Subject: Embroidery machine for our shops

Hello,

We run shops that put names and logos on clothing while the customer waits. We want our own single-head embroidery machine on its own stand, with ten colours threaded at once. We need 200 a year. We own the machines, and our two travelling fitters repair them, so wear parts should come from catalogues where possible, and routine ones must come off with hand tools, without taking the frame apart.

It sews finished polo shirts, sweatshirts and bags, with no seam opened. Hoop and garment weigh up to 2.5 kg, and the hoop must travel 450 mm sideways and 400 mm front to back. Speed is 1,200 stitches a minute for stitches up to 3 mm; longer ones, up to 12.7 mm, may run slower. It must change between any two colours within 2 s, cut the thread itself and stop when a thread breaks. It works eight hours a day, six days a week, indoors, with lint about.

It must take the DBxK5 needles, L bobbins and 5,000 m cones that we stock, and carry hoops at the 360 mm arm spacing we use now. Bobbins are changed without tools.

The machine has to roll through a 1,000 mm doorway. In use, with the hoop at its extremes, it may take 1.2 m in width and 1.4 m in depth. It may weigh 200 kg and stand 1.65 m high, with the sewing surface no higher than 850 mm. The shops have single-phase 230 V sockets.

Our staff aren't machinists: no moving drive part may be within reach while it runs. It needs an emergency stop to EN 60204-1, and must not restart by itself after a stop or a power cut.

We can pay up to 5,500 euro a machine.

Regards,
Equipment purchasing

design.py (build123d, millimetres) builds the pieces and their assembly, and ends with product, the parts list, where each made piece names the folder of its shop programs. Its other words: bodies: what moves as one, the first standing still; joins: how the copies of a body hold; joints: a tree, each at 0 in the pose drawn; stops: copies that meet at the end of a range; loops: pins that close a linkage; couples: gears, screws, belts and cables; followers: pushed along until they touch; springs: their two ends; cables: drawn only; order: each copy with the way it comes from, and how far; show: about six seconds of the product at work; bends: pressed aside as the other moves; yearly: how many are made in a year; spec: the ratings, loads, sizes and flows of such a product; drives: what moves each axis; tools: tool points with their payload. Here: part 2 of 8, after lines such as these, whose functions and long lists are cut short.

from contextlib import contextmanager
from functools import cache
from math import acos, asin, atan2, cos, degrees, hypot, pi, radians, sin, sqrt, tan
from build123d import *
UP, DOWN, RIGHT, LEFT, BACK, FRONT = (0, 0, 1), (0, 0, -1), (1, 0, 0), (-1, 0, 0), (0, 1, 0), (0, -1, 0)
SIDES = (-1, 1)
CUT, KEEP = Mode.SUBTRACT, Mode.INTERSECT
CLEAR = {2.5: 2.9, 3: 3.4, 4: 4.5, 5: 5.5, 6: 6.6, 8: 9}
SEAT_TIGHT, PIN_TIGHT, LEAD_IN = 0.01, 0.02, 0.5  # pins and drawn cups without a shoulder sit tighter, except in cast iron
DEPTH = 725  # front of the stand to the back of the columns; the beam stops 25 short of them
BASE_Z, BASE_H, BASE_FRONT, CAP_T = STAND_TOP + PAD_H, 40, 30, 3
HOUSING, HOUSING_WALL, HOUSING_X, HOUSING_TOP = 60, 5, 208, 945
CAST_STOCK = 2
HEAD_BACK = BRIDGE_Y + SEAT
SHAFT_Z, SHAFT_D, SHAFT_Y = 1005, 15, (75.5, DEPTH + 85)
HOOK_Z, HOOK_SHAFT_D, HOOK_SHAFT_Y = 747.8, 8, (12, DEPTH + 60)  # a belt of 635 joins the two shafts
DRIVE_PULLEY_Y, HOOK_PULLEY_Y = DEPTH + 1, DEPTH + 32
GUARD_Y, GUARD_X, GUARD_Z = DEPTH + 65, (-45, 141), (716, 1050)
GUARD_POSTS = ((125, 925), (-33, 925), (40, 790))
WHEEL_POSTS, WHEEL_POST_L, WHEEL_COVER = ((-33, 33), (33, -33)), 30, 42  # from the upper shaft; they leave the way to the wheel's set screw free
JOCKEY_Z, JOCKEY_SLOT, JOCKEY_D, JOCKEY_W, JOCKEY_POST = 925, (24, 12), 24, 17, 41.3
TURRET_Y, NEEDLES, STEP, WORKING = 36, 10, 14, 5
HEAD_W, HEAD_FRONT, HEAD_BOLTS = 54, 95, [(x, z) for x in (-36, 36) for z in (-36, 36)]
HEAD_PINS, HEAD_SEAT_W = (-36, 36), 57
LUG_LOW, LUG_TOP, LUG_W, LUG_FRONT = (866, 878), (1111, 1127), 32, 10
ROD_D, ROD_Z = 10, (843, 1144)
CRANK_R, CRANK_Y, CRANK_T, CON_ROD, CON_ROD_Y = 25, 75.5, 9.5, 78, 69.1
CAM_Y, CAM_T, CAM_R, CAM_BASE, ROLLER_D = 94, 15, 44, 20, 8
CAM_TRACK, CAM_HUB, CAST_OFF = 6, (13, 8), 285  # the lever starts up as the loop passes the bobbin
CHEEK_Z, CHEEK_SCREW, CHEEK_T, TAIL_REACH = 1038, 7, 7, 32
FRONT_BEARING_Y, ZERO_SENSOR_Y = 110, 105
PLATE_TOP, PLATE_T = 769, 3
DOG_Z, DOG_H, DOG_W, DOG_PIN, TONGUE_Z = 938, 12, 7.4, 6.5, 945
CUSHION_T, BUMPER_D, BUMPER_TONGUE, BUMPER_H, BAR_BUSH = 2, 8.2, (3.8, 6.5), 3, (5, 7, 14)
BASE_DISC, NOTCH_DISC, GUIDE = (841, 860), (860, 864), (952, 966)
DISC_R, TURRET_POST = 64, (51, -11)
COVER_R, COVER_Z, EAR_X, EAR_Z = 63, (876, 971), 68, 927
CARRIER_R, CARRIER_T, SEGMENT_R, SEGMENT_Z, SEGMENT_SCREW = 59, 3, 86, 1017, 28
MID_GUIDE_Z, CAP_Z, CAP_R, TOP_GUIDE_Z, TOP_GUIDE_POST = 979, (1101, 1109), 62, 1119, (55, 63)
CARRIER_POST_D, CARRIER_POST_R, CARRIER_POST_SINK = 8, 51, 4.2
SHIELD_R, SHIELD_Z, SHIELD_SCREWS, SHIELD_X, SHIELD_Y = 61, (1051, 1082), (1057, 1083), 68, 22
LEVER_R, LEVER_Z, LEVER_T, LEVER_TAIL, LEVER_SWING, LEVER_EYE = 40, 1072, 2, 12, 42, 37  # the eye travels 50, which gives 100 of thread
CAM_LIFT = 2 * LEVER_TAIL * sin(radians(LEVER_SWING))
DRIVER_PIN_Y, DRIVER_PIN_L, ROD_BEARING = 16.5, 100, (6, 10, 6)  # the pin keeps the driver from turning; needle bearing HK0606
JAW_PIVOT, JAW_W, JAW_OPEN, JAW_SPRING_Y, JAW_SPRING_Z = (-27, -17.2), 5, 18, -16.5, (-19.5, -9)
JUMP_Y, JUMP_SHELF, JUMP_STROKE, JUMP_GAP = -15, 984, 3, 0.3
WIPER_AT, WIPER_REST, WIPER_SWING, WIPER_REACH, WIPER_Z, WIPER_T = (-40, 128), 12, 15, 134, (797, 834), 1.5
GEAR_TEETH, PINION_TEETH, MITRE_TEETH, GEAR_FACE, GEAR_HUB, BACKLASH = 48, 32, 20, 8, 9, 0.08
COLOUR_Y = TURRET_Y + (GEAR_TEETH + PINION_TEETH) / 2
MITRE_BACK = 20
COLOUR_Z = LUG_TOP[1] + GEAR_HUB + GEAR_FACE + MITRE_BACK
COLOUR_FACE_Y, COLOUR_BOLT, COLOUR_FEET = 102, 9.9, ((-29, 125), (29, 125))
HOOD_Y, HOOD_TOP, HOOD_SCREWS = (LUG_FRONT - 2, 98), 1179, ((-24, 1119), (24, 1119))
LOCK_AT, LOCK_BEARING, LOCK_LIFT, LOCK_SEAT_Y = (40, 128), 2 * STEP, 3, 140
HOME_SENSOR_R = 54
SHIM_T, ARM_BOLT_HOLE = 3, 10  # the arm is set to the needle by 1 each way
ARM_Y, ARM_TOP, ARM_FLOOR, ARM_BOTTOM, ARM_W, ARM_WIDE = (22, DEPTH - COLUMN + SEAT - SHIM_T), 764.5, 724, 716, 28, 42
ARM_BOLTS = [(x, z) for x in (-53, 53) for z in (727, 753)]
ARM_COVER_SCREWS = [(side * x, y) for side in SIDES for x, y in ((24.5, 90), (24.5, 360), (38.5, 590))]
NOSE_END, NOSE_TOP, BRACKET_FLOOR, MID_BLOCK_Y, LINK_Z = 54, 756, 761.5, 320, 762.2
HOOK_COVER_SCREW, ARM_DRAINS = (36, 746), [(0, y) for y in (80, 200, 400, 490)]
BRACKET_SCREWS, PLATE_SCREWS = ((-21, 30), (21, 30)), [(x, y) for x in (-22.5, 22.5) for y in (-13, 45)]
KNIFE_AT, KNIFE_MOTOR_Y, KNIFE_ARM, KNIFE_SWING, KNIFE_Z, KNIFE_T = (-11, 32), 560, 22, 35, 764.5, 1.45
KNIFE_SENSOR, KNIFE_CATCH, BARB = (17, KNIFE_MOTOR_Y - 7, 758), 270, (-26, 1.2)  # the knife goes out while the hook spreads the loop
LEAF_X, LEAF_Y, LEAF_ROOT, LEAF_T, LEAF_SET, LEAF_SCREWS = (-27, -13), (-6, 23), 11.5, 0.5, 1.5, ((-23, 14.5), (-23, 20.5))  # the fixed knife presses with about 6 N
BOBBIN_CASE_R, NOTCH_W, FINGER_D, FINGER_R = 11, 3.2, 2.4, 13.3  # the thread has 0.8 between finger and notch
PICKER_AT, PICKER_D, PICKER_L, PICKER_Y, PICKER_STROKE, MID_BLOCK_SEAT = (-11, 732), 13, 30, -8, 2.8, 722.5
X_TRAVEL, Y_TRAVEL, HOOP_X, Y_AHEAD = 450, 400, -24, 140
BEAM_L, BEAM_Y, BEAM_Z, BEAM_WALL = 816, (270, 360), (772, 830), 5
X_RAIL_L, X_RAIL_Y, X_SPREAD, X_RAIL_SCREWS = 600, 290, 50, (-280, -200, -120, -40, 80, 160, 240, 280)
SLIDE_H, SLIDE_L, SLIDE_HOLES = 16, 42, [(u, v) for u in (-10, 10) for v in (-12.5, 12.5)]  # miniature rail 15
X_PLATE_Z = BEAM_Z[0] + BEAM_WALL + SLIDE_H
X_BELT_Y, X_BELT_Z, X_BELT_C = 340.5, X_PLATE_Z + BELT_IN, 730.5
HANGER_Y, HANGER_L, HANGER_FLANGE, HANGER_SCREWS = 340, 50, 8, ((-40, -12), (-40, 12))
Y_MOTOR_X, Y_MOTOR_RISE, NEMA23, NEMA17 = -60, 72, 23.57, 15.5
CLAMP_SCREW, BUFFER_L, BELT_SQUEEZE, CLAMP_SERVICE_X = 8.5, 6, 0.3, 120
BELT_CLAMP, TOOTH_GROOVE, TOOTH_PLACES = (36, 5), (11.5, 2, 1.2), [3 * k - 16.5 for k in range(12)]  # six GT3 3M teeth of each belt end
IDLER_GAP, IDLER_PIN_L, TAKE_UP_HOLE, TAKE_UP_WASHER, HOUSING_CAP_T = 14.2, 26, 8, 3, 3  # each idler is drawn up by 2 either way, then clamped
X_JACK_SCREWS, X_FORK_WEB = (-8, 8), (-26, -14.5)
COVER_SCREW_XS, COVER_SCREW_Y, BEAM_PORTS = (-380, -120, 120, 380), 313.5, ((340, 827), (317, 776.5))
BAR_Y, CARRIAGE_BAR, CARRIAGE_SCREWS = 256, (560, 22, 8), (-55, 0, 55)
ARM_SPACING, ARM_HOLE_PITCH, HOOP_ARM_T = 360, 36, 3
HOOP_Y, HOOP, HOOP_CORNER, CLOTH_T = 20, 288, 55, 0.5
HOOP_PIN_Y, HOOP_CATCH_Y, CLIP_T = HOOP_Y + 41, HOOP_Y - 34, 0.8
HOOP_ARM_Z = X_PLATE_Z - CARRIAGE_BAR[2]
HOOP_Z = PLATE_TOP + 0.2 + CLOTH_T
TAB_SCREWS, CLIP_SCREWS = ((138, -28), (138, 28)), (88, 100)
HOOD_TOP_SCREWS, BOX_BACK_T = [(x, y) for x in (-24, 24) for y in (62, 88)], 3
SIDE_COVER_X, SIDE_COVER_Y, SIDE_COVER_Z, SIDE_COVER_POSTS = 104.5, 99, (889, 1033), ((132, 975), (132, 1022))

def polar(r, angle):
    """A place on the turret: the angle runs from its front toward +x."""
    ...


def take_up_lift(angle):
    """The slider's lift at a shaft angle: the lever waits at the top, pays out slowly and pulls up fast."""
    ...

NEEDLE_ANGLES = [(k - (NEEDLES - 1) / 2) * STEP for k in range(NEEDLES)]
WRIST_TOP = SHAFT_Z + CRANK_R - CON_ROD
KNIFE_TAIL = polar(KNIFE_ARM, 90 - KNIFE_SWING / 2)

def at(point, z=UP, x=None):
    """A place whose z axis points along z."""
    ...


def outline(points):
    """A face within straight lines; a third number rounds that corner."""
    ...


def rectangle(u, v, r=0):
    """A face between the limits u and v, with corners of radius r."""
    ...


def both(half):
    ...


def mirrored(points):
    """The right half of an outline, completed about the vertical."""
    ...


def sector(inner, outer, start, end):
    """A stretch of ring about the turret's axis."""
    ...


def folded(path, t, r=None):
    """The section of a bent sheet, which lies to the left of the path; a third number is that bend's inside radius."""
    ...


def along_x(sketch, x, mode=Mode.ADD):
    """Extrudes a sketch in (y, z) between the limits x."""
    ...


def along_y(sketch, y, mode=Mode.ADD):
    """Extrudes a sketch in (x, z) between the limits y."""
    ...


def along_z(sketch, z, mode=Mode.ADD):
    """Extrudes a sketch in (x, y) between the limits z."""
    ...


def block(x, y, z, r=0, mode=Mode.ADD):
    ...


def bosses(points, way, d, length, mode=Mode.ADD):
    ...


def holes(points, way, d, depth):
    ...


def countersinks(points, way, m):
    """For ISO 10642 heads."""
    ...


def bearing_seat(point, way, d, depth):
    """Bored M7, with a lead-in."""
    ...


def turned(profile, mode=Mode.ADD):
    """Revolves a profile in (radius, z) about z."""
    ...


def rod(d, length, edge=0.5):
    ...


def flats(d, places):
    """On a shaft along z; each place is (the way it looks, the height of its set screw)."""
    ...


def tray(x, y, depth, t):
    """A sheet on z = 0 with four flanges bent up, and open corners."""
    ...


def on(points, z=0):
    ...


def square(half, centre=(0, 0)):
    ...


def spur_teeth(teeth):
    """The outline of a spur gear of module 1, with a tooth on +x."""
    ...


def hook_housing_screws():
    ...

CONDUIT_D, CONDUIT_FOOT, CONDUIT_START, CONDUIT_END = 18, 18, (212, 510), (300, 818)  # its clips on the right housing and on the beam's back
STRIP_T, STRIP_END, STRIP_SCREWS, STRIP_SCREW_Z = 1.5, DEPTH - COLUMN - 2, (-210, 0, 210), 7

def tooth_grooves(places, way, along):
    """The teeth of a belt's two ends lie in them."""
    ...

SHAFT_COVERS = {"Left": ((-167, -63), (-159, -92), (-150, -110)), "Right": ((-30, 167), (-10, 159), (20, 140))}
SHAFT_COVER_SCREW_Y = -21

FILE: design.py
def shaft_cover(name):
    """A channel over the cross shaft. Its origin is on the top beam, under the shaft; it lifts by 29 and comes off to the front."""
    x, foot, spots = SHAFT_COVERS[name]
    with BuildPart() as cover:
        along_x(folded([(-28, 0), (-11, 0), (-11, 32), (11, 32), (11, 3)], STRIP_T), x)
        for end in ((x[0] - 1, foot[0]), (foot[1], x[1] + 1)):
            block(end, (-29, 13), (-1, 5), mode=CUT)
        holes([(u, SHAFT_COVER_SCREW_Y, 0) for u in spots], UP, CLEAR[4], STRIP_T)
    return cover.part


def make_left_shaft_cover():
    return shaft_cover("Left")


def make_right_shaft_cover():
    return shaft_cover("Right")


X_BUFFERS = [(side * (X_TRAVEL / 2 + X_SPREAD + SLIDE_L / 2 + 5), X_RAIL_Y + 13.5) for side in SIDES]
X_HOME_X, X_FORK_SCREW = 320, sum(X_FORK_WEB) / 2 - X_BELT_C / 2  # the switch and its lead pass outside the right column
X_FLAG = X_HOME_X - X_TRAVEL / 2 + 6  # the carriage's flag reaches the switch 6 before its stop
BEAM_AT = (0, BEAM_Y[0], BEAM_Z[0])


def beam_section():
    deep, high, w = BEAM_Y[1] - BEAM_Y[0], BEAM_Z[1] - BEAM_Z[0], BEAM_WALL
    return [(0, 0, 1), (deep, 0, 1), (deep, high, 1), (48, high), (48, high - 1.2), (39, high - 1.2), (39, high - 6), (deep - w, high - 6, 1), (deep - w, w, 1), (52, w), (52, 9), (42, 9), (42, w), (3, w), (3, 11), (0, 11)]


def make_x_beam():
    """An extrusion along x; its origin is on its lower front edge."""
    deep, high, w = BEAM_Y[1] - BEAM_Y[0], BEAM_Z[1] - BEAM_Z[0], BEAM_WALL
    floor = lambda spots: [(x, y - BEAM_Y[0], 0) for x, y in spots]
    back = lambda spots: [(x, deep, z - BEAM_Z[0]) for x, z in spots]
    with BuildPart() as beam:
        along_x(outline(beam_section()), both(BEAM_L / 2))
        holes(floor([(x, X_RAIL_Y) for x in X_RAIL_SCREWS]), UP, 3, w)
        holes(floor(X_BUFFERS), UP, 4, w)
        holes(floor([(x, X_BELT_Y + y) for x in (HOOP_X, CLAMP_SERVICE_X) for y in both(CLAMP_SCREW)]), UP, 7, w)  # for the belt clamp's screws
        holes([(x, COVER_SCREW_Y - BEAM_Y[0], high) for x in COVER_SCREW_XS], DOWN, 3, 6)
        holes([(side * (HOUSING_X + x), HANGER_Y + y - BEAM_Y[0], high) for side in SIDES for x, y in HANGER_SCREWS], DOWN, 5, 6)
        holes(back([(X_BELT_C / 2, X_BELT_Z)]), FRONT, 38.5, w)
        holes(back(square(NEMA23, (X_BELT_C / 2, X_BELT_Z))), FRONT, 4, 10)
        holes(back([(X_FORK_SCREW, X_BELT_Z)]), FRONT, TAKE_UP_HOLE, w)
        holes(back([(CONDUIT_END[0] + CONDUIT_FOOT, CONDUIT_END[1])]), FRONT, 4, w)
        holes(back([(X_HOME_X, X_PLATE_Z + 1.5)]), FRONT, 5, w)
        for side in SIDES:
            holes([(side * BEAM_L / 2, y - BEAM_Y[0], z - BEAM_Z[0]) for y, z in BEAM_PORTS], (-side, 0, 0), 3, 9)
    return beam.part


def make_beam_cover():
    high = BEAM_Z[1] - BEAM_Z[0]
    with BuildPart() as cover:
        along_x(folded([(47.5, high), (12, high), (0, high - 12), (0, 26)], 1.2, 2), both(BEAM_L / 2))
        holes([(x, COVER_SCREW_Y - BEAM_Y[0], high) for x in COVER_SCREW_XS], DOWN, CLEAR[3], 1.2)
    return cover.part


def beam_cap(jack_screws):
    deep, high = BEAM_Y[1] - BEAM_Y[0], BEAM_Z[1] - BEAM_Z[0]
    with BuildPart() as cap:
        along_z(outline([(0, -0.5, 1), (deep, -0.5, 1), (deep, high + 1, 1), (12, high + 1, 3), (0, high - 11, 3)]), (0, 2))
        holes([(y - BEAM_Y[0], z - BEAM_Z[0], 0) for y, z in BEAM_PORTS], UP, CLEAR[3], 2)
        for z in jack_screws:
            holes([(X_BELT_Y - BEAM_Y[0], X_BELT_Z + z - BEAM_Z[0], 0)], UP, CLEAR[4], 2)
    return cap.part


def make_beam_cap():
    return beam_cap(())


def make_idler_cap():
    return beam_cap(X_JACK_SCREWS)


def carriage_plate_blank():
    """Its origin is over the X rail."""
    bar, belt = BAR_Y - X_RAIL_Y, X_BELT_Y - X_RAIL_Y
    wing = [(68, bar - 11, 4), (68, 20, 4), (22, 30, 6)]
    flag = [(22, belt + 5.5, 4), (X_FLAG, belt + 5.5, 1), (X_FLAG, belt + 12.5, 1), (-22, belt + 12.5, 4)]
    with BuildPart() as plate:
        along_z(outline(wing + flag + mirrored(wing)[3:]), (0, 3))
        holes([(x + u, v, 0) for x in both(X_SPREAD) for u, v in SLIDE_HOLES], UP, CLEAR[3], 3)
        holes([(x, bar, 0) for x in CARRIAGE_SCREWS], UP, CLEAR[4], 3)
        holes([(0, belt + y, 0) for y in both(CLAMP_SCREW)], UP, 3, 3)
    return plate.part


def make_carriage_plate():
    blank = carriage_plate_blank()
    with BuildPart() as plate:
        add(blank)
        tooth_grooves([(x, X_BELT_Y - X_RAIL_Y, 0) for x in TOOTH_PLACES], UP, BACK)
    return plate.part


def make_carriage_bar():
    length, wide, high = CARRIAGE_BAR
    with BuildPart() as bar:
        block(both(length / 2), both(wide / 2), (-high, 0))
        holes([(x, 0, 0) for x in CARRIAGE_SCREWS], DOWN, 4, high)
        holes([(side * (ARM_SPACING / 2 + k * ARM_HOLE_PITCH), 0, 0) for side in SIDES for k in range(-2, 3)], DOWN, CLEAR[4], high)
    return bar.part


def hoop_arm(side):
    """Its origin is on top, at the screw that sets the 360 spacing of tubular hoops."""
    t, tip = HOOP_ARM_T, HOOP_Y - BAR_Y - 55
    with BuildPart() as arm:
        along_z(outline([(side * x, y, r) for x, y, r in [(7, 11, 3), (-46, 11, 3), (-46, -11, 3), (-12, -45, 20), (-12, tip, 6), (7, tip, 3)]]), (-t, 0))
        along_y(folded([(0, -t), (side * 16, -t), (side * 16, 10)][::side], t), (tip + 25, -30))  # stiffening flange
        holes([(0, 0, 0), (-side * ARM_HOLE_PITCH, 0, 0)], DOWN, CLEAR[4], t)
        holes([(-side * 2, HOOP_Y + y - BAR_Y, 0) for y in CLIP_SCREWS], DOWN, 3, t)
        holes([(-side * 2, y - BAR_Y, 0) for y in (HOOP_PIN_Y, HOOP_CATCH_Y)], DOWN, 4, t)  # the pins that drive the hoop's tab
    return arm.part


def make_left_hoop_arm():
    return hoop_arm(-1)


def make_right_hoop_arm():
    return hoop_arm(1)


def make_hoop_clip():
    """Its nose presses on the hoop's tab at y = 0."""
    with BuildPart() as clip:
        along_x(folded([(-22, 9), (0, 0.8), (25, 8, 6), (62, 8, 6), (78, 0), (CLIP_SCREWS[1] + 6, 0)], CLIP_T, 3.5), both(7))
        holes([(0, y, 0) for y in CLIP_SCREWS], UP, CLEAR[3], CLIP_T)
    return clip.part


CATCH_PIN, CATCH_RAMP = (4.02, HOOP_ARM_T + 2), (HOOP_ARM_T - 0.1, 30)


def ramped_pin(d, length, start, angle):
    """The ramp rises from that height on its -y side."""
    with BuildPart() as pin:
        rod(d, length, 0.1 * d)
        along_x(outline([(-d / 2, start), (d / 2, start + d * tan(radians(angle))), (-d / 2, length + d)]), both(d), CUT)
    return pin.part


def make_catch_pin():
    """The hoop's tab rides up its ramp, and drops behind it."""
    return ramped_pin(*CATCH_PIN, *CATCH_RAMP)


def make_hoop_tab():
    with BuildPart() as tab:
        along_z(outline([(132, -36, 3), (ARM_SPACING / 2 + 6, -44, 8), (ARM_SPACING / 2 + 6, 44, 3), (ARM_SPACING / 2 - 12, 44, 3), (132, 36, 3)]), (0, 1.5))
        block((ARM_SPACING / 2 - 4.1, ARM_SPACING / 2 + 0.1), (HOOP_PIN_Y - HOOP_Y - 2.1, 50), (0, 1.5), 2, CUT)  # this fork meets the stop pin as the hole drops over the catch pin
        block((ARM_SPACING / 2 - 9.5, ARM_SPACING / 2 + 9), both(2.2), (0, 1.5), 1, CUT)  # the clip's nose drops in here
        holes([(ARM_SPACING / 2 - 2, HOOP_CATCH_Y - HOOP_Y, 0)], UP, 4.3, 1.5)  # drops over the catch pin; lift the hoop by 2 to take it out
        holes(on(TAB_SCREWS), UP, CLEAR[3], 1.5)
    return tab.part


def hoop_ring(inner, outer, z, mode=Mode.ADD):
    """A band that follows the hoop; inner and outer are measured from the inner ring's outside."""
    band = [rectangle(both(HOOP / 2 + grow), both(HOOP / 2 + grow), HOOP_CORNER + grow) for grow in (outer, inner)]
    along_z(Face(band[0].outer_wire(), [band[1].outer_wire()]), z, mode)


def make_inner_hoop():
    top = HOOP_ARM_Z - HOOP_Z
    with BuildPart() as ring:
        hoop_ring(-7, 0, (0, 12))
        for side in SIDES:
            block(sorted((side * (HOOP / 2 - 12), side * HOOP / 2)), both(36), (0, top), 2)
        holes([(side * x, y, top) for side in SIDES for x, y in TAB_SCREWS], DOWN, 2.3, 11)
    return ring.part


HOOP_LUG_Y = HOOP / 2 + 13


def make_outer_hoop():
    with BuildPart() as ring:
        hoop_ring(CLOTH_T, 7, (0, 10))
        block(both(14), (HOOP / 2 + 4, HOOP_LUG_Y + 6), (0, 10), 2)
        block(both(2), (HOOP / 2 - 1, HOOP_LUG_Y + 7), (0, 10), mode=CUT)  # the slit that the thumb screw draws shut
        holes([(-14, HOOP_LUG_Y, 5)], RIGHT, CLEAR[4], 28)
        along_x(outline([(HOOP_LUG_Y + y, 5 + z) for y, z in (polar(4.25, a) for a in range(30, 390, 60))]), (-14, -10.8), CUT)  # keeps the nut from turning
    return ring.part


# ---------------------------------------------------------------- main drive


UPPER_SHAFT_FLATS = [(way, y - SHAFT_Y[0]) for way, y in ((RIGHT, CRANK_Y + CRANK_T / 2), (LEFT, CAM_Y - 4), (RIGHT, DRIVE_PULLEY_Y + 4), (RIGHT, HOOK_PULLEY_Y + 4), (RIGHT, GUARD_Y + 8))]
HOOK_SHAFT_FLATS = [(RIGHT, HOOK_PULLEY_Y + 4 - HOOK_SHAFT_Y[0])]  # the hook itself is timed to the needle on the round


def make_upper_shaft():
    """Its flats clock the crank, the cam and the pulleys; the crank pin lies toward -x."""
    with BuildPart() as shaft:
        rod(SHAFT_D, SHAFT_Y[1] - SHAFT_Y[0])
        flats(SHAFT_D, UPPER_SHAFT_FLATS)
    return shaft.part


def make_hook_shaft():
    with BuildPart() as shaft:
        rod(HOOK_SHAFT_D, HOOK_SHAFT_Y[1] - HOOK_SHAFT_Y[0])
        flats(HOOK_SHAFT_D, HOOK_SHAFT_FLATS)
    return shaft.part


def make_shaft_collar():
    with BuildPart() as collar:
        turned([(7.5, 0), (10, 0), (10, 1), (12, 1), (12, 10), (7.5, 10)])
        holes([(13, 0, 5.5)], LEFT, 4, 7)
    return collar.part


def make_hook_bearing_housing():
    top = HOOK_PULLEY_Y - DEPTH - 1
    with BuildPart() as housing:
        turned([(9, 0), (26, 0), (26, 6), (14.5, 6), (14.5, top), (9, top)])
        bearing_seat((0, 0, top), DOWN, 22, 7)  # bearing 608
        holes(on(hook_housing_screws()), UP, 7, 6)  # it follows the arm
    return housing.part


def make_jockey_post():
    with BuildPart() as post:
        turned([(0, 0), (6.5, 0), (7, 0.5), (7, JOCKEY_POST - 3), (4, JOCKEY_POST), (0, JOCKEY_POST)])
        holes([(0, 0, 0)], UP, 6, 14)
        holes([(0, 0, JOCKEY_POST)], DOWN, 4, 9)
    return post.part


def make_hand_wheel():
    with BuildPart() as wheel:
        turned([(7.5, 0), (14, 0), (14, 9), (33, 9), (35, 11), (35, 20), (33, 22), (7.5, 22)])
        holes([(15, 0, 4.5)], LEFT, 4, 9)
    return wheel.part


def make_belt_guard():
    """Its origin is on the upper shaft, in its outer face; its y is the machine's z."""
    with BuildPart() as guard:
        tray(GUARD_X, (GUARD_Z[0] - SHAFT_Z, GUARD_Z[1] - SHAFT_Z), GUARD_Y - DEPTH - CAP_T, 1.5)
        holes([(0, 0, 0)], UP, 18, 1.5)
        holes([(x, z - SHAFT_Z, 0) for x, z in GUARD_POSTS], UP, CLEAR[4], 1.5)
        holes(on(WHEEL_POSTS), UP, CLEAR[4], 1.5)
    return guard.part


def make_wheel_cover():
    """Shuts in the hand wheel, and comes off only with a key. Its origin is on the upper shaft, in its outer face."""
    with BuildPart() as cover:
        tray(both(WHEEL_COVER), both(WHEEL_COVER), WHEEL_POST_L + 0.5, 1.5)
        holes(on(WHEEL_POSTS), UP, CLEAR[4], 1.5)
    return cover.part


# ---------------------------------------------------------------- hook arm and trimmer


def arm_plan(wall):
    """The hook arm seen from above, less a wall."""
    start, end, r = (52, ARM_Y[1] - 20, 6) if wall > 0 else (ARM_Y[0], ARM_Y[1] - 8, 3)
    return outline(mirrored([(ARM_W - wall, start, r), (ARM_W - wall, 400), (ARM_WIDE - wall, 520), (ARM_WIDE - wall, end, r)]))


@cache
def hook_arm_casting(stock=CAST_STOCK):
    """Parted at its underside; the origin is on the hook's axis, under the needle."""
    parting, high = Plane.XY.offset(ARM_BOTTOM - stock - HOOK_Z), ARM_TOP - ARM_BOTTOM + 2 * stock
    flange = parting * rectangle(both(66), (ARM_Y[1] - 18, ARM_Y[1] + stock + 1), 5)
    with BuildPart() as casting:
        extrude(parting * arm_plan(-1), high, dir=UP, taper=1.1)
        extrude(flange, high, dir=UP, taper=1.1)
        fillet([e for e in casting.edges() if e.length > high and abs(abs(e.center().X) - ARM_WIDE) < 1 and abs(e.center().Y - ARM_Y[1] + 18) < 1], 4)
        extrude(Plane.XY.offset(ARM_TOP + stock - HOOK_Z) * arm_plan(7), ARM_TOP + stock - ARM_FLOOR, dir=DOWN, taper=2, mode=CUT)
        fillet([e for e in casting.edges() if abs(e.center().Z + HOOK_Z - ARM_FLOOR) < 0.01], 2)
    return casting.part


MID_SEAT = (both(16), (MID_BLOCK_Y - 13, MID_BLOCK_Y + 13))


def make_hook_arm():
    z = lambda value: value - HOOK_Z
    motor = (KNIFE_AT[0], KNIFE_MOTOR_Y)
    with BuildPart() as arm:
        add(hook_arm_casting())
        block(both(70), (0, DEPTH), (z(ARM_TOP), 30), mode=CUT)
        block(both(70), (0, NOSE_END), (z(NOSE_TOP), 30), mode=CUT)  # seat of the plate bracket
        for side in SIDES:  # and of the hook cover
            block(sorted((side * (ARM_W - 1), side * 60)), (0, NOSE_END + 4), (-70, 30), 10, CUT)
        block(both(70), (ARM_Y[1], DEPTH), (-70, 30), mode=CUT)
        block(both(70), (KNIFE_MOTOR_Y - 26, KNIFE_MOTOR_Y + 26), (-70, z(ARM_BOTTOM)), mode=CUT)  # the trimmer motor's face
        holes([(0, ARM_Y[0] - 1, 0)], BACK, 12, 36)
        holes([(0, ARM_Y[1], 0)], FRONT, 12, 26)
        holes([(x, ARM_Y[1], z(height)) for x, height in ARM_BOLTS], FRONT, 8, 20)
        holes(on(ARM_COVER_SCREWS, z(ARM_TOP)), DOWN, 3, 8)
        holes(on(BRACKET_SCREWS, z(NOSE_TOP)), DOWN, 4, 11)
        holes(on([motor], z(ARM_BOTTOM)), UP, 22.5, 9)
        holes(on(square(NEMA17, motor), z(ARM_BOTTOM)), UP, CLEAR[3], 9)
        block(*MID_SEAT, (z(MID_BLOCK_SEAT), z(ARM_FLOOR) + 1), 6.5, CUT)  # the middle bearing's seat
        holes([(PICKER_AT[0], ARM_Y[0] - 1, z(PICKER_AT[1]))], BACK, PICKER_D, 36)
        holes([(PICKER_AT[0], ARM_Y[0] + PICKER_L / 2, z(ARM_BOTTOM) - 3)], UP, 4, 16)
        holes([(x, MID_BLOCK_Y, z(ARM_BOTTOM) - 3) for x in both(10)], UP, CLEAR[4], 12)
        holes(on(ARM_DRAINS, z(ARM_BOTTOM) - 3), UP, 6, 12)
        holes([(ARM_WIDE + 1, KNIFE_SENSOR[1], z(KNIFE_SENSOR[2]))], LEFT, 5, 10)  # the knife's home switch
        for side in SIDES:
            holes([(side * ARM_W, HOOK_COVER_SCREW[0], z(HOOK_COVER_SCREW[1]))], (-side, 0, 0), 3, 9)
    return arm.part


def make_arm_shim():
    """Cut from the sheet that brings the plate's hole under the needle."""
    with BuildPart() as shim:
        block(both(64), (ARM_BOTTOM - HOOK_Z, ARM_TOP - HOOK_Z), (0, SHIM_T), 3)
        holes([(0, 0, 0)], UP, 14, SHIM_T)
        holes([(x, z - HOOK_Z, 0) for x, z in ARM_BOLTS], UP, ARM_BOLT_HOLE, SHIM_T)
    return shim.part


def make_mid_bearing_block():
    with BuildPart() as part:
        along_y(rectangle(both(15), (MID_BLOCK_SEAT - HOOK_Z, 11), 2), both(6))
        holes([(0, -6, 0)], BACK, 12, 12)
        holes([(x, 0, MID_BLOCK_SEAT - HOOK_Z) for x in both(10)], UP, 4, 11)
    return part.part


def make_arm_cover():
    with BuildPart() as cover:
        along_z(outline(mirrored([(ARM_W, 52.5, 1), (ARM_W, 400), (ARM_WIDE + 0.5, 520), (ARM_WIDE + 0.5, ARM_Y[1] - 2, 2)])), (0, 1.5))
        holes(on(ARM_COVER_SCREWS), UP, CLEAR[3], 1.5)
    return cover.part

def make_plate_bracket():
    """A fork round the hook that carries the needle plate, both knives and the finger."""
    floor, top = BRACKET_FLOOR - NOSE_TOP, PLATE_TOP - PLATE_T - NOSE_TOP
    with BuildPart() as bracket:
        along_z(outline(mirrored([(0, 23.5), (18, 23.5, 4), (18, -20), (27, -20), (27, 51)])), (0, floor))
        for side in SIDES:
            for y in ((-20, -8), (40, 51)):
                block(sorted((side * 18, side * 27)), y, (floor, top))
        bosses(on([KNIFE_AT], floor), UP, 9, KNIFE_Z - BRACKET_FLOOR)
        holes(on([KNIFE_AT]), UP, 4, top)
        block((-27, -18), (LEAF_ROOT + 0.5, LEAF_Y[1]), (floor, KNIFE_Z - LEAF_T - NOSE_TOP))  # the fixed knife's pad
        holes(on(LEAF_SCREWS), UP, 2.5, top)
        holes(on(PLATE_SCREWS), UP, 3, top)
        holes(on(BRACKET_SCREWS), UP, CLEAR[4], floor)
        countersinks(on(BRACKET_SCREWS, floor), DOWN, 4)
    return bracket.part


def make_needle_plate():
    with BuildPart() as plate:
        block(both(28), (-20, 52), (0, PLATE_T), 3)
        holes([(0, 0, 0)], UP, 2, PLATE_T)
        holes(on(PLATE_SCREWS), UP, CLEAR[3], PLATE_T)
        countersinks(on(PLATE_SCREWS, PLATE_T), DOWN, 3)
    return plate.part


def make_hook_finger():
    """A bridge over the bobbin case, which pulls out under it; its round nose lies in the notch of the basket's rim. The origin is on the hook's axis."""
    y, foot, arch = PLATE_SCREWS[0][1], NOSE_TOP - HOOK_Z, BOBBIN_CASE_R + 1
    top = FINGER_R + FINGER_D / 2 + 0.3
    with BuildPart() as finger:
        along_y(outline(mirrored([(27, foot - 2), (27, foot), (15.8, foot, 2.1), (15.8, top, 3)])), (y - 4, y + 4))
        holes([(0, y - 4, 0)], BACK, 2 * arch, 8)
        bosses([(0, y + 4, FINGER_R)], BACK, FINGER_D, 6.5)
        holes([(x, y, foot - 2) for x, _ in PLATE_SCREWS[::2]], UP, CLEAR[3], 2)
    return finger.part


def make_picker_finger():
    """Closes on the basket's rim and holds the needle thread for a trim; it stays outside the bobbin case's way. Its origin is on the plunger."""
    tip = hypot(PICKER_AT[0], HOOK_Z - PICKER_AT[1]) - BOBBIN_CASE_R - 0.8
    with BuildPart() as finger:
        along_z(outline([(-3.5, -3.5, 3.4), (1.5, -3.5, 3), (tip, -1, 0.9), (tip, 1, 0.9), (1.5, 3.5, 3), (-3.5, 3.5, 3.4)]), (0, 1.5))
        holes([(0, 0, 0)], UP, CLEAR[2.5], 1.5)
    return finger.part


def moving_knife_blank():
    reach = hypot(*KNIFE_AT)
    with BuildPart() as knife:
        along_z(outline([(-5.5, 5.5, 4), (*polar(28, -14), 2), polar(reach - 2.5, -13), polar(reach - 1, -7), polar(reach + 1, -7), polar(reach + 2, -13), (*polar(reach + 4, -12), 0.5), (*polar(reach + 1, -1), 0.5), (*polar(24, -2), 4), (4, -7, 2), (KNIFE_TAIL[0] + 3, KNIFE_TAIL[1] - 5, 3), (KNIFE_TAIL[0] + 5, KNIFE_TAIL[1] + 3, 3), (3, 5.5, 4)]), (0, KNIFE_T))
        holes([(0, 0, 0)], UP, 4.05, KNIFE_T)
        holes(on([KNIFE_TAIL]), UP, 3.05, KNIFE_T)
    return knife.part


def make_moving_knife():
    """It runs under the needle plate. Its barb enters the needle's loop, and draws it and the bobbin thread back over the fixed knife."""
    blank = moving_knife_blank()
    with BuildPart() as knife:
        add(blank)
        block(both(15), (-45, BARB[0]), (BARB[1], 2), mode=CUT)  # room for the threads
    return knife.part


LEAF_EDGE_Z = LEAF_T + 0.35


def fixed_knife_blank():
    """Its origin is under the needle, level with its pad."""
    tip = (LEAF_ROOT - LEAF_Y[0]) * tan(radians(LEAF_SET))
    with BuildPart() as knife:
        along_x(folded([(LEAF_Y[0], tip), (LEAF_ROOT, 0), (LEAF_Y[1], 0)], LEAF_T, 8), LEAF_X)
        holes(on(LEAF_SCREWS), UP, CLEAR[2.5], LEAF_T)
    return knife.part


def make_fixed_knife():
    """A leaf that rises toward its tip; the moving knife meets it at the root and presses it down, as scissors do."""
    blank, x = fixed_knife_blank(), LEAF_X[1]
    with BuildPart() as knife:
        add(blank)
        along_y(outline([(x, -0.1), (x, LEAF_EDGE_Z), (x - (LEAF_EDGE_Z + 0.1) / tan(radians(30)), -0.1)]), (LEAF_Y[0] - 1, LEAF_Y[1]), CUT)  # the bevel, underneath
    return knife.part


KNIFE_LINK = KNIFE_MOTOR_Y - KNIFE_AT[1]


def make_knife_link():
    with BuildPart() as link:
        along_z(outline(mirrored([(4, -4.5, 3.5), (4, 40), (6, 70), (6, KNIFE_LINK + 6, 5)])), (0, 2))
        holes([(0, 0, 0)], UP, 3, 2)
        holes([(0, KNIFE_LINK, 0)], UP, 3.05, 2)
    return link.part


KNIFE_CRANK_Z = ARM_FLOOR + 3


def make_knife_crank():
    """The arm lies along +x; the home switch sees its tip."""
    top = LINK_Z - 0.1 - KNIFE_CRANK_Z
    with BuildPart() as crank:
        bosses([(0, 0, 0)], UP, 12, top)
        block((-6, KNIFE_ARM + 6), both(6), (top - 6, top), 5.9)
        holes([(0, 0, 0)], UP, 5, 18)
        holes([(KNIFE_ARM, 0, top)], DOWN, 3, 6)
        holes([(0, -6, 7)], BACK, 3, 5)
    return crank.part


def make_hook_cover():
    half, y, z = ARM_W, HOOK_COVER_SCREW[0], HOOK_COVER_SCREW[1] - HOOK_Z
    with BuildPart() as cover:
        along_z(folded([(-half, 44), (-half, -26, 8), (half, -26, 8), (half, 44)], 1), (-26, 5))
        along_x(rectangle((y - 1.8, 50), (z - 1.8, z + 1.8), 1.7), both(half + 2), CUT)  # it pulls off for a change of bobbin
    return cover.part


# ---------------------------------------------------------------- head arm and its drives

HEAD_AT = (0, HEAD_BACK, SHAFT_Z)
SOLENOID_SCREWS = both(11)
LOCK_SPRING, LOCK_SENSOR, SOLENOID_SEAT_X = (2, 862), (-10, 861), 23.3
STAY_X, RAIL_SCREW_Z = HEAD_W - 5.5, 1095


@cache
def head_casting(stock=CAST_STOCK):
    """Parted at its back; the origin is on the upper shaft, in the face that lies on the bridge."""
    z = lambda low, high: (low - SHAFT_Z, high - SHAFT_Z)
    back = Plane.XZ.offset(-stock)
    reach = lambda y: HEAD_BACK + stock - y
    with BuildPart() as casting:
        extrude(back * rectangle(both(HEAD_W + 1.5), z(948, LUG_TOP[1] + stock + 1), 6), reach(HEAD_FRONT), dir=FRONT, taper=1.1)
        extrude(back * rectangle(both(LUG_W + 2.5), z(LUG_TOP[0] - 2.5, LUG_TOP[1] + stock + 2), 4), reach(LUG_FRONT), dir=FRONT, taper=1.1)
        extrude(back * rectangle(both(17), z(LUG_LOW[0], 954), 4), reach(LOCK_AT[1] - 20), dir=FRONT, taper=1.1)
        extrude(back * rectangle(both(19), z(LUG_LOW[0] - stock - 2, LUG_LOW[1] + 2.5), 4), reach(TURRET_Y - 17), dir=FRONT, taper=1.1)
        extrude(back * rectangle(both(LOCK_AT[0] + 20), z(LUG_LOW[0] - stock - 0.5, LUG_LOW[1] + stock + 0.5), 4), reach(LOCK_AT[1] - 19), dir=FRONT, taper=1.1)
        extrude(back * rectangle(both(16), z(853, LUG_LOW[0]), 3), reach(LOCK_SEAT_Y), dir=FRONT, taper=1.1)
        room = Plane.XZ.offset(12)
        extrude(room * outline([(-43.5, -45.5, 8), (43.5, -45.5, 8), (43.5, 102, 8), (-43.5, 102, 8)]), HEAD_BACK - 12 - HEAD_FRONT, dir=FRONT, taper=-2, mode=CUT)
        extrude(room * Face(Wire.make_circle(23)), HEAD_BACK - 12 - FRONT_BEARING_Y, dir=FRONT, taper=2)
        fillet([e for e in casting.edges() if abs(e.center().Y + 12) < 0.01 and abs(e.center().X) < 44 and -46 < e.center().Z < 103], 3)
    return casting.part


def make_head_arm():
    spot = lambda x, y, z: (x, y - HEAD_BACK, z - SHAFT_Z)
    span = lambda low, high: (low - SHAFT_Z, high - SHAFT_Z)
    with BuildPart() as head:
        add(head_casting())
        block(both(70), (0, 5), (-160, 140), mode=CUT)
        block(both(70), (-150, 0), span(LUG_TOP[1], 1140), mode=CUT)
        block(both(70), (-150, LOCK_SEAT_Y - HEAD_BACK), span(840, LUG_LOW[0]), mode=CUT)
        holes([spot(0, FRONT_BEARING_Y, SHAFT_Z)], BACK, 25, 40)
        bearing_seat(spot(0, FRONT_BEARING_Y, SHAFT_Z), BACK, 32, 9)  # bearings 6002
        bearing_seat((0, 0, 0), FRONT, 32, 9)
        holes([(x, 0, z) for x, z in HEAD_BOLTS], FRONT, 8, 12)
        holes([(x, 0, 0) for x in HEAD_PINS], FRONT, 6, 12)
        holes([spot(0, TURRET_Y, LUG_LOW[0])], UP, 18, 16)
        bearing_seat(spot(0, TURRET_Y, LUG_LOW[0]), UP, 22, 6)  # bearings 6900
        holes([spot(0, TURRET_Y, LUG_TOP[1])], DOWN, 18, 20)
        bearing_seat(spot(0, TURRET_Y, LUG_TOP[1]), DOWN, 22, 6)
        bearing_seat(spot(0, COLOUR_Y, LUG_TOP[1]), DOWN, 16, 20)  # bearings 688
        holes([spot(x, y, LUG_TOP[1]) for x, y in (*COLOUR_FEET, *HOOD_TOP_SCREWS)], DOWN, 4, 11)
        holes([spot(0, TURRET_Y + HOME_SENSOR_R, LUG_LOW[0])], UP, 5, 16)
        holes([spot(0, TURRET_Y + DRIVER_PIN_Y, LUG_LOW[0])], UP, 6 - SEAT_TIGHT, 16)
        for side, (x, y) in zip(SIDES, (WIPER_AT, LOCK_AT)):  # the solenoids' seats
            holes([spot(x, y, LUG_LOW[0])], UP, 8, 16)
            holes([spot(x + u, y, LUG_LOW[0]) for u in SOLENOID_SCREWS], UP, CLEAR[3], 16)
            holes([spot(x + u, y, LUG_LOW[0]) for u in SOLENOID_SCREWS], UP, 6, 4)
            along_y(rectangle(sorted((side * (SOLENOID_SEAT_X - 6), side * 75)), span(LUG_LOW[1], 900), 6), (-45, 0), CUT)
        holes([spot(LOCK_SPRING[0], HEAD_BACK, LOCK_SPRING[1])], FRONT, 4, HEAD_BACK - LOCK_SEAT_Y)
        holes([spot(LOCK_SENSOR[0], HEAD_BACK, LOCK_SENSOR[1])], FRONT, 5, HEAD_BACK - LOCK_SEAT_Y)
        holes([spot(HEAD_W + 2, ZERO_SENSOR_Y, SHAFT_Z)], LEFT, 5, 13)
        holes([spot(HEAD_W + 2, y, z) for y, z in SIDE_COVER_POSTS], LEFT, 4, 13)
        holes([spot(HEAD_W - 1, y, z) for y, z in (*SIDE_COVER_POSTS, (ZERO_SENSOR_Y, SHAFT_Z))], RIGHT, 11, 4)  # spot faces
        holes([spot(x, HEAD_FRONT, z) for x in both(STAY_X + 1) for z in (CHEEK_Z - CHEEK_SCREW, CHEEK_Z + CHEEK_SCREW, *SHIELD_SCREWS, RAIL_SCREW_Z)], BACK, 3, 10)
        holes([spot(x, LUG_FRONT, z) for x, z in HOOD_SCREWS], BACK, 4, 11)
    return head.part


def make_crank():
    """The pin lies on +y, and the balance weight opposite."""
    with BuildPart() as crank:
        along_z(outline(mirrored([(0, CRANK_R + 8), (7, CRANK_R + 8, 7), (15, 0, 8), (30, -12, 4), (16, -29, 14), (0, -29)])), (0, CRANK_T))
        holes([(0, 0, 0)], UP, SHAFT_D, CRANK_T)
        holes([(0, CRANK_R, 0)], UP, 5, CRANK_T)
        holes([(0, -29, CRANK_T / 2)], BACK, 5, 23)
    return crank.part


def cam_track(out):
    """A wall of the groove, so far outside the roller's centre; seen from the front with the crank pin at the top."""
    centre = lambda a: Vector(*polar(CAM_BASE + take_up_lift(a), 180 - a))
    track = [centre(a) - (centre(a + 0.1) - centre(a - 0.1)).normalized().cross(Vector(UP)) * out for a in range(0, 360, 3)]
    return Face(Wire([Edge.make_spline(track, periodic=True)]))


CAM_RING_SCREWS, CAM_RING_PINS = ([polar(CAM_R - 5.5, 180 - a) for a in angles] for angles in ((-20, 70, 160), (25, 115)))


def make_cam_ring():
    """The groove's outer wall: it pulls the slider down, where the spring alone would be too slow."""
    with BuildPart() as ring:
        bosses([(0, 0, 0)], DOWN, 2 * CAM_R, CAM_TRACK)
        along_z(cam_track(ROLLER_D / 2 + 0.1), (-CAM_TRACK, 0), CUT)
        holes(on(CAM_RING_SCREWS), DOWN, CLEAR[3], CAM_TRACK)
        countersinks(on(CAM_RING_SCREWS), DOWN, 3)
        holes(on(CAM_RING_PINS), DOWN, 3, CAM_TRACK)
    return ring.part


def make_take_up_cam():
    """The track stands on a disc that carries the zero mark."""
    with BuildPart() as cam:
        turned([(0, CAM_HUB[1]), CAM_HUB, (CAM_HUB[0], -CAM_TRACK), (CAM_R, -CAM_TRACK), (CAM_R, -CAM_T), (10, -CAM_T), (10, CAM_Y - FRONT_BEARING_Y), (0, CAM_Y - FRONT_BEARING_Y)])
        along_z(cam_track(-ROLLER_D / 2), (-CAM_TRACK, 0))
        holes(on(CAM_RING_SCREWS + CAM_RING_PINS, -CAM_TRACK), DOWN, 3, CAM_T - CAM_TRACK)
        holes([(0, 0, 8)], DOWN, SHAFT_D, 30)
        holes([(0, 14, 4)], FRONT, 4, 8)
        holes([(CAM_R, 0, CAM_Y - ZERO_SENSOR_Y)], LEFT, 6, 3)  # the zero mark
    return cam.part


def make_connecting_rod():
    with BuildPart() as link:
        with BuildSketch():
            Circle(8)
            with Locations((0, -CON_ROD)):
                Circle(7.5)
            with Locations((0, -CON_ROD / 2)):
                Rectangle(7, CON_ROD)
            fillet([v for v in vertices() if abs(abs(v.X) - 3.5) < 0.01], 6)
        extrude(amount=6)
        holes([(0, 0, 0), (0, -CON_ROD, 0)], UP, ROD_BEARING[1] - PIN_TIGHT, ROD_BEARING[2])
    return link.part


JAW_SLOT = TONGUE_Z - WRIST_TOP
JAW_TAIL, JAW_STOP, EDGE_BREAK = JAW_SLOT, -25.5, 0.7
LIP_EDGE, JAW_BACK = (-31, -24.5, JAW_SLOT - 2.1, 3.5), -21.5
JAW_PIN, JAW_RAMP = (3.02, 7.5), (4, 55)
JAW_Z = JAW_SLOT + 2.05 + JAW_PIN[0] / 2


def lead_ins(edge, air):
    """Chamfers on both sides of a face, so that a dog or a lever's tail enters sideways as the turret turns; air is the way it looks along z."""
    start, end, z, half = edge
    z += air * (1.2 - EDGE_BREAK)
    for side in SIDES:
        along_y(outline([(side * (half - 1.2), z), (side * (half + 0.8), z - 2), (side * (half + 0.8), z + 2)]), (start, end), CUT)
        with Locations(at((side * (half + 0.8), end, z), (-side, 0, 0))):
            Cone(2, 0, 2, align=(Align.CENTER, Align.CENTER, Align.MIN), mode=CUT)


def with_lead_ins(blank, edge, air):
    with BuildPart() as part:
        add(blank)
        lead_ins(edge, air)
    return part.part


def driver_blank():
    """Its origin is on the central rod, level with the wrist pin; its lip lifts the needle bar's dog, and its cheek carries the jaw."""
    back, lip, (y, z) = CON_ROD_Y - 0.1 - TURRET_Y, LIP_EDGE[2], JAW_PIVOT
    with BuildPart() as driver:
        along_x(outline([(-21, -22), (9, -22), (9, -6, 2.1), (back, -6), (back, 6), (9, 6, 2.1), (9, 16), (-9, 16), (-9, -18, 2.1), (-21, -18)]), both(8))
        along_x(outline([(y - 3.5, -22, 2), (-8, -22), (-8, lip + 1), (-9, lip + 1), (-9, lip - 2, 2.1), (y - 3.5, lip - 2, 0.5)]), (JAW_W / 2 + 0.1, 8))
        along_x(rectangle((-30, JAW_STOP), (lip - 3.6, lip)), both(LIP_EDGE[3]))
        holes([(0, 0, -22)], UP, 12, 38)
        holes([(0, DRIVER_PIN_Y, -6)], UP, 8, 12)
        holes([(0, back, 0)], FRONT, 5, 11.5)
        holes([(8, y, z)], LEFT, 3, 8 - JAW_W / 2)
        holes([(0, JAW_SPRING_Y, JAW_SPRING_Z[0])], UP, 3.2, 2)
    return driver.part


def make_driver():
    return with_lead_ins(driver_blank(), LIP_EDGE, 1)


def make_jaw_lever():
    """A pawl whose jaw hooks over the dog and takes the needle bar down. For a jump the solenoid presses its tail at top centre, and it goes down empty."""
    top, (y, z) = JAW_Z + 2.7, JAW_PIVOT
    hub = [(y + 3.3, z - 3.3, 3.2), (y - 3.3, z - 3.3, 3.2), (y - 3.3, z + 3.3, 3.2), (JAW_STOP, z + 3.3, 1.1)]
    tail = [(JAW_BACK, JAW_TAIL, 1.1), (-14, JAW_TAIL, 0.5), (-14, JAW_TAIL - 3, 0.5), (-22.3, JAW_TAIL - 3, 1.1)]
    with BuildPart() as lever:
        along_x(outline([*hub, (JAW_STOP, top, 0.5), (JAW_BACK, top, 1.2), *tail]), both(JAW_W / 2))
        holes([(-JAW_W, y, z)], RIGHT, 4, 2 * JAW_W)
        holes([(0, JAW_BACK, JAW_Z)], FRONT, 3, JAW_BACK - JAW_STOP)
        holes([(0, JAW_SPRING_Y, JAW_SPRING_Z[1])], DOWN, 3.2, 2)
    return lever.part


def make_driver_jaw():
    """Its round side leads the dogs in as the turret turns; after a jump the dog rides up its ramp, and it snaps in again."""
    return ramped_pin(*JAW_PIN, *JAW_RAMP)


SLIDER_FORK = LEVER_Z - CAM_LIFT / 2 - SHAFT_Z - CAM_BASE
SLIDER_EDGE = (-TAIL_REACH - 1, -27.5, SLIDER_FORK + 3.05, 2.5)


def slider_blank():
    """Its origin is on the central rod, level with the cam roller; the lever's tail lies between its lip and a pin."""
    fork, finger, throat = SLIDER_FORK, CAM_Y - 1 - TURRET_Y, LEVER_TAIL + 3.5 - LEVER_R
    with BuildPart() as slider:
        along_x(outline([(-9, 4), (9, 4), (9, 16, 5), (finger - 7, 16, 4), (finger - 7, -5), (finger, -5), (finger, 25, 6), (9, 25, 2.1), (9, 40), (-9, 40)]), both(8))
        along_x(outline([(-9, 20), (-6, 40), (-9, 40, 2.1), (-9, fork + 8), (-TAIL_REACH, fork + 6.5), (-TAIL_REACH, fork + 3.05), (throat, fork + 3.05, 2.1), (throat, fork - 9)]), both(2.5))
        holes([(0, 0, 4)], UP, 12, 36)
        holes([(0, throat, fork - 4.6)], BACK, 3 - PIN_TIGHT, 9)
        holes([(0, finger, 0)], FRONT, 4, 7)
    return slider.part


def make_take_up_slider():
    return with_lead_ins(slider_blank(), SLIDER_EDGE, -1)


def make_slider_cheek():
    """Two of them take the cam's side thrust. The origin is on the head arm's front face, between its screws."""
    reach = STAY_X + 1 - 8.05
    with BuildPart() as cheek:
        block((-reach, 4.5), both(CHEEK_SCREW + 5), (1.6, CHEEK_T))
        block(both(4.5), both(CHEEK_SCREW + 5), (0, 1.6))
        holes([(0, y, 0) for y in both(CHEEK_SCREW)], UP, CLEAR[3], CHEEK_T)
    return cheek.part


GUARD_FRONT = 62.5


def make_crank_guard():
    """Lies behind the ring of needle bars. Its origin is on the cheeks' face, between their lower screws."""
    half, front, screw = 35.5, GUARD_FRONT - HEAD_FRONT + CHEEK_T, CHEEK_Z - CHEEK_SCREW
    with BuildPart() as guard:
        along_z(folded([(HEAD_W, 0), (half, 0), (half, front, 6), (-half, front, 6), (-half, 0), (-HEAD_W, 0)], 1), (MID_GUIDE_Z + 5 - screw, 8))
        holes([(x, 0, 0) for x in both(STAY_X + 1)], FRONT, CLEAR[3], 1)
    return guard.part


def make_jump_bracket():
    """Welded to the crank guard; its origin is on the central rod, under its shelf."""
    back = GUARD_FRONT - 1 - TURRET_Y
    with BuildPart() as bracket:
        along_x(folded([(JUMP_Y - 8, 0), (back, 0), (back, 24)], 2), both(11))
        holes([(0, 0, 0)], UP, ROD_D + 2, 2)
        holes([(0, JUMP_Y, 0)], UP, 8.2, 2)
    return bracket.part


ROD_FLATS = [(way, z - ROD_Z[0]) for way, z in ((BACK, BASE_DISC[0] + 9), (RIGHT, sum(CAP_Z) / 2), (RIGHT, LUG_TOP[1] + 5))]
COLOUR_SHAFT_FLATS = [(RIGHT, z - LUG_TOP[0]) for z in (LUG_TOP[1] + 5, COLOUR_Z - MITRE_BACK + 4)]


def make_central_rod():
    """Its flats clock and carry the turret base, the lever carrier and the gear."""
    with BuildPart() as shaft:
        rod(ROD_D, ROD_Z[1] - ROD_Z[0])
        flats(ROD_D, ROD_FLATS)
    return shaft.part


def make_rod_spacer():
    with BuildPart() as spacer:
        turned([(5.1, 0), (6.7, 0), (6.7, LUG_LOW[0] - BASE_DISC[1]), (5.1, LUG_LOW[0] - BASE_DISC[1])])
    return spacer.part


def spur_gear(teeth, bore):
    """The hub's step stands on a bearing's inner ring."""
    with BuildPart() as gear:
        turned([(0, 0), (bore / 2 + 1.3, 0), (bore / 2 + 1.3, 1), (bore / 2 + 5, 1), (bore / 2 + 5, GEAR_HUB), (0, GEAR_HUB)])
        along_z(spur_teeth(teeth), (GEAR_HUB, GEAR_HUB + GEAR_FACE))
        holes([(0, 0, 0)], UP, bore, GEAR_HUB + GEAR_FACE)
        holes([(bore / 2 + 6, 0, 5)], LEFT, 4, 7)
    return gear.part


def make_turret_gear():
    return spur_gear(GEAR_TEETH, ROD_D)


def make_colour_pinion():
    return spur_gear(PINION_TEETH, 8)


def make_colour_shaft():
    with BuildPart() as shaft:
        rod(8, COLOUR_Z - 9 - LUG_TOP[0])
        flats(8, COLOUR_SHAFT_FLATS)
    return shaft.part


def make_colour_motor_bracket():
    """Its origin is in the middle of the motor's face."""
    foot = LUG_TOP[1] - COLOUR_Z
    with BuildPart() as bracket:
        along_x(folded([(-3, 16), (-3, foot), (33, foot)], 3), both(36))
        holes([(0, 0, 0)], FRONT, 22.5, 3)
        holes([(x, 0, z) for x, z in square(COLOUR_BOLT)], FRONT, CLEAR[3], 3)
        holes([(x, y - COLOUR_FACE_Y, foot) for x, y in COLOUR_FEET], UP, CLEAR[4], 3)
    return bracket.part


def make_lock_lever():
    """Its origin is on the solenoid's shaft."""
    local = lambda x, y, r=0: (x - LOCK_AT[0], y - LOCK_AT[1], r)
    tooth = lambda r, across, corner=0: local(polar(r, 180 + LOCK_BEARING)[0] + across * cos(radians(LOCK_BEARING)), TURRET_Y + polar(r, 180 + LOCK_BEARING)[1] + across * sin(radians(LOCK_BEARING)), corner)
    x = LOCK_SPRING[0]
    with BuildPart() as lever:
        along_z(outline([(8, -8, 6), (8, 8, 6), (-8, 8, 5), local(22, 125, 5), local(x + 5, 122, 1), local(x + 1.4, 122), local(x + 1.4, 125.92), local(x - 1.4, 125.92), local(x - 1.4, 122), local(-16, 122, 6), tooth(75, -4, 3), tooth(DISC_R - 3.2, -2.2, 2), tooth(DISC_R - 3.2, 2.2, 2), tooth(68, 3, 1.5)]), (0, 4))
        holes([(0, 0, 0)], UP, 6, 4)
        holes([(8, 0, 2)], LEFT, 2, 6)  # cross pin
    return lever.part


WIPER_HUB_L = LUG_LOW[0] - 1 - WIPER_Z[1] - WIPER_T


def make_wiper_hub():
    with BuildPart() as hub:
        turned([(3, 0), (6, 0), (6, WIPER_HUB_L), (3, WIPER_HUB_L)])
        holes([(0, 6, NOTCH_DISC[0] + 2 - WIPER_Z[1] - WIPER_T)], FRONT, 2, 12)  # cross pin
    return hub.part


def make_wiper():
    """Its fork sweeps under the parked foot, and draws the cut tail up out of the cloth. The origin is on the solenoid's shaft."""
    drop = WIPER_Z[0] - WIPER_Z[1]
    with BuildPart() as wiper:
        along_x(folded([(-WIPER_REACH - 8, drop), (-46, drop), (-46, 0), (9, 0)], WIPER_T), both(7))
        along_z(outline([(8, -54), (-2, -66, 10), (-2, 10 - WIPER_REACH, 3), (5, 6 - WIPER_REACH, 1), (-1, -WIPER_REACH, 1), (5, -6 - WIPER_REACH, 1), (2, -9 - WIPER_REACH), (8, -9 - WIPER_REACH)]), (drop, drop + WIPER_T), CUT)
        holes([(0, 0, 0)], UP, 6, WIPER_T)
    return wiper.part


# ---------------------------------------------------------------- turret

TURRET_POSTS = [(side * TURRET_POST[0], TURRET_POST[1]) for side in SIDES]
CARRIER_POSTS = [polar(CARRIER_POST_R, a) for a in both(2 * STEP)]  # each between two levers
BAR_SPOTS = [polar(TURRET_Y, a) for a in NEEDLE_ANGLES]
CLIP_RING_SCREWS = [polar(58, a) for a in (-56, 0, 56)]
CARRIER_SCREWS = (-42, 0, 42)


def make_turret_base():
    high, (x, y) = BASE_DISC[1] - BASE_DISC[0], TURRET_POST
    with BuildPart() as base:
        with BuildSketch():
            add(sector(10, TURRET_Y + 4.6, -80, 80))
            Circle(14)
            add(outline(mirrored([(x - 5, y + 1.5), (x - 4, y - 5.5, 3), (x + 6, y - 5.5, 4), (x + 6, y + 8, 4)])))
            offset(amount=3.2)
            offset(amount=-3.2)
        extrude(amount=high)
        holes([(0, 0, 0)], UP, ROD_D, high)
        holes(on(BAR_SPOTS), UP, BAR_BUSH[1], high)
        holes(on(TURRET_POSTS), UP, CLEAR[4], high)
        holes([(0, 14, 9)], FRONT, 5, 10)
    return base.part


def make_notched_disc():
    t = NOTCH_DISC[1] - NOTCH_DISC[0]
    with BuildPart() as disc:
        bosses([(0, 0, 0)], UP, 2 * DISC_R, t)
        along_z(sector(29, 44, -70.5, 70.5), (0, t), CUT)  # the bars and feet pass here
        for a in NEEDLE_ANGLES:  # one notch for each needle
            extrude(Rot(0, 0, 180 + LOCK_BEARING + a) * outline([(-2.35, 3.4 - DISC_R, 2.1), (2.35, 3.4 - DISC_R, 2.1), (2.95, -1 - DISC_R), (-2.95, -1 - DISC_R)]), t, dir=UP, mode=CUT)
        holes([(0, 0, 0)], UP, 14, t)
        holes(on([polar(HOME_SENSOR_R, 180 + NEEDLE_ANGLES[0])]), UP, 6, t)  # the first needle's mark
        holes(on(TURRET_POSTS), UP, CLEAR[4], t)
        holes(on(CLIP_RING_SCREWS), UP, CLEAR[3], t)
    return disc.part


def make_turret_post():
    """The lug on +x takes the cover's ear."""
    high, ear, lug = GUIDE[0] - NOTCH_DISC[1], EAR_Z - NOTCH_DISC[1], EAR_X - TURRET_POST[0]
    with BuildPart() as post:
        along_y(outline([(-5, 0), (5, 0), (5, ear - 10, 3), (lug + 6, ear - 10, 3), (lug + 6, ear + 10, 3), (5, ear + 10, 3), (5, high), (-5, high)]), both(4))
        holes([(0, 0, 0)], UP, 4, 11)
        holes([(0, 0, high)], DOWN, 4, 11)
        holes([(lug, -4, ear)], BACK, 4, 8)
    return post.part


def make_bar_guide():
    high = GUIDE[1] - GUIDE[0]
    with BuildPart() as guide:
        along_z(sector(31, CARRIER_R - CARRIER_T, -70, 70), (0, high))
        along_z(sector(44, CARRIER_R - CARRIER_T, -84, 84), (0, high))
        fillet([e for e in guide.edges().filter_by(Axis.Z) if abs(hypot(e.center().X, e.center().Y) - 44) < 0.01 and e.center().Y < -10], 4.2)
        holes(on(BAR_SPOTS), UP, BAR_BUSH[1], high)
        holes([(*polar(TURRET_Y + DOG_PIN, a), 0) for a in NEEDLE_ANGLES], UP, 2.1, high)
        holes(on(TURRET_POSTS + CARRIER_POSTS), UP, CLEAR[4], high)
        for a in CARRIER_SCREWS:
            holes([(*polar(CARRIER_R - CARRIER_T, a), high / 2)], (*polar(-1, a), 0), 3, 8)
    return guide.part


def make_cushion():  # one stops the parked dogs, and one the presser feet
    with BuildPart() as cushion:
        along_z(sector(31.2, TURRET_Y + 4.8, -70, 70), (0, CUSHION_T))
        holes(on(BAR_SPOTS), UP, 5.6, CUSHION_T)
    return cushion.part
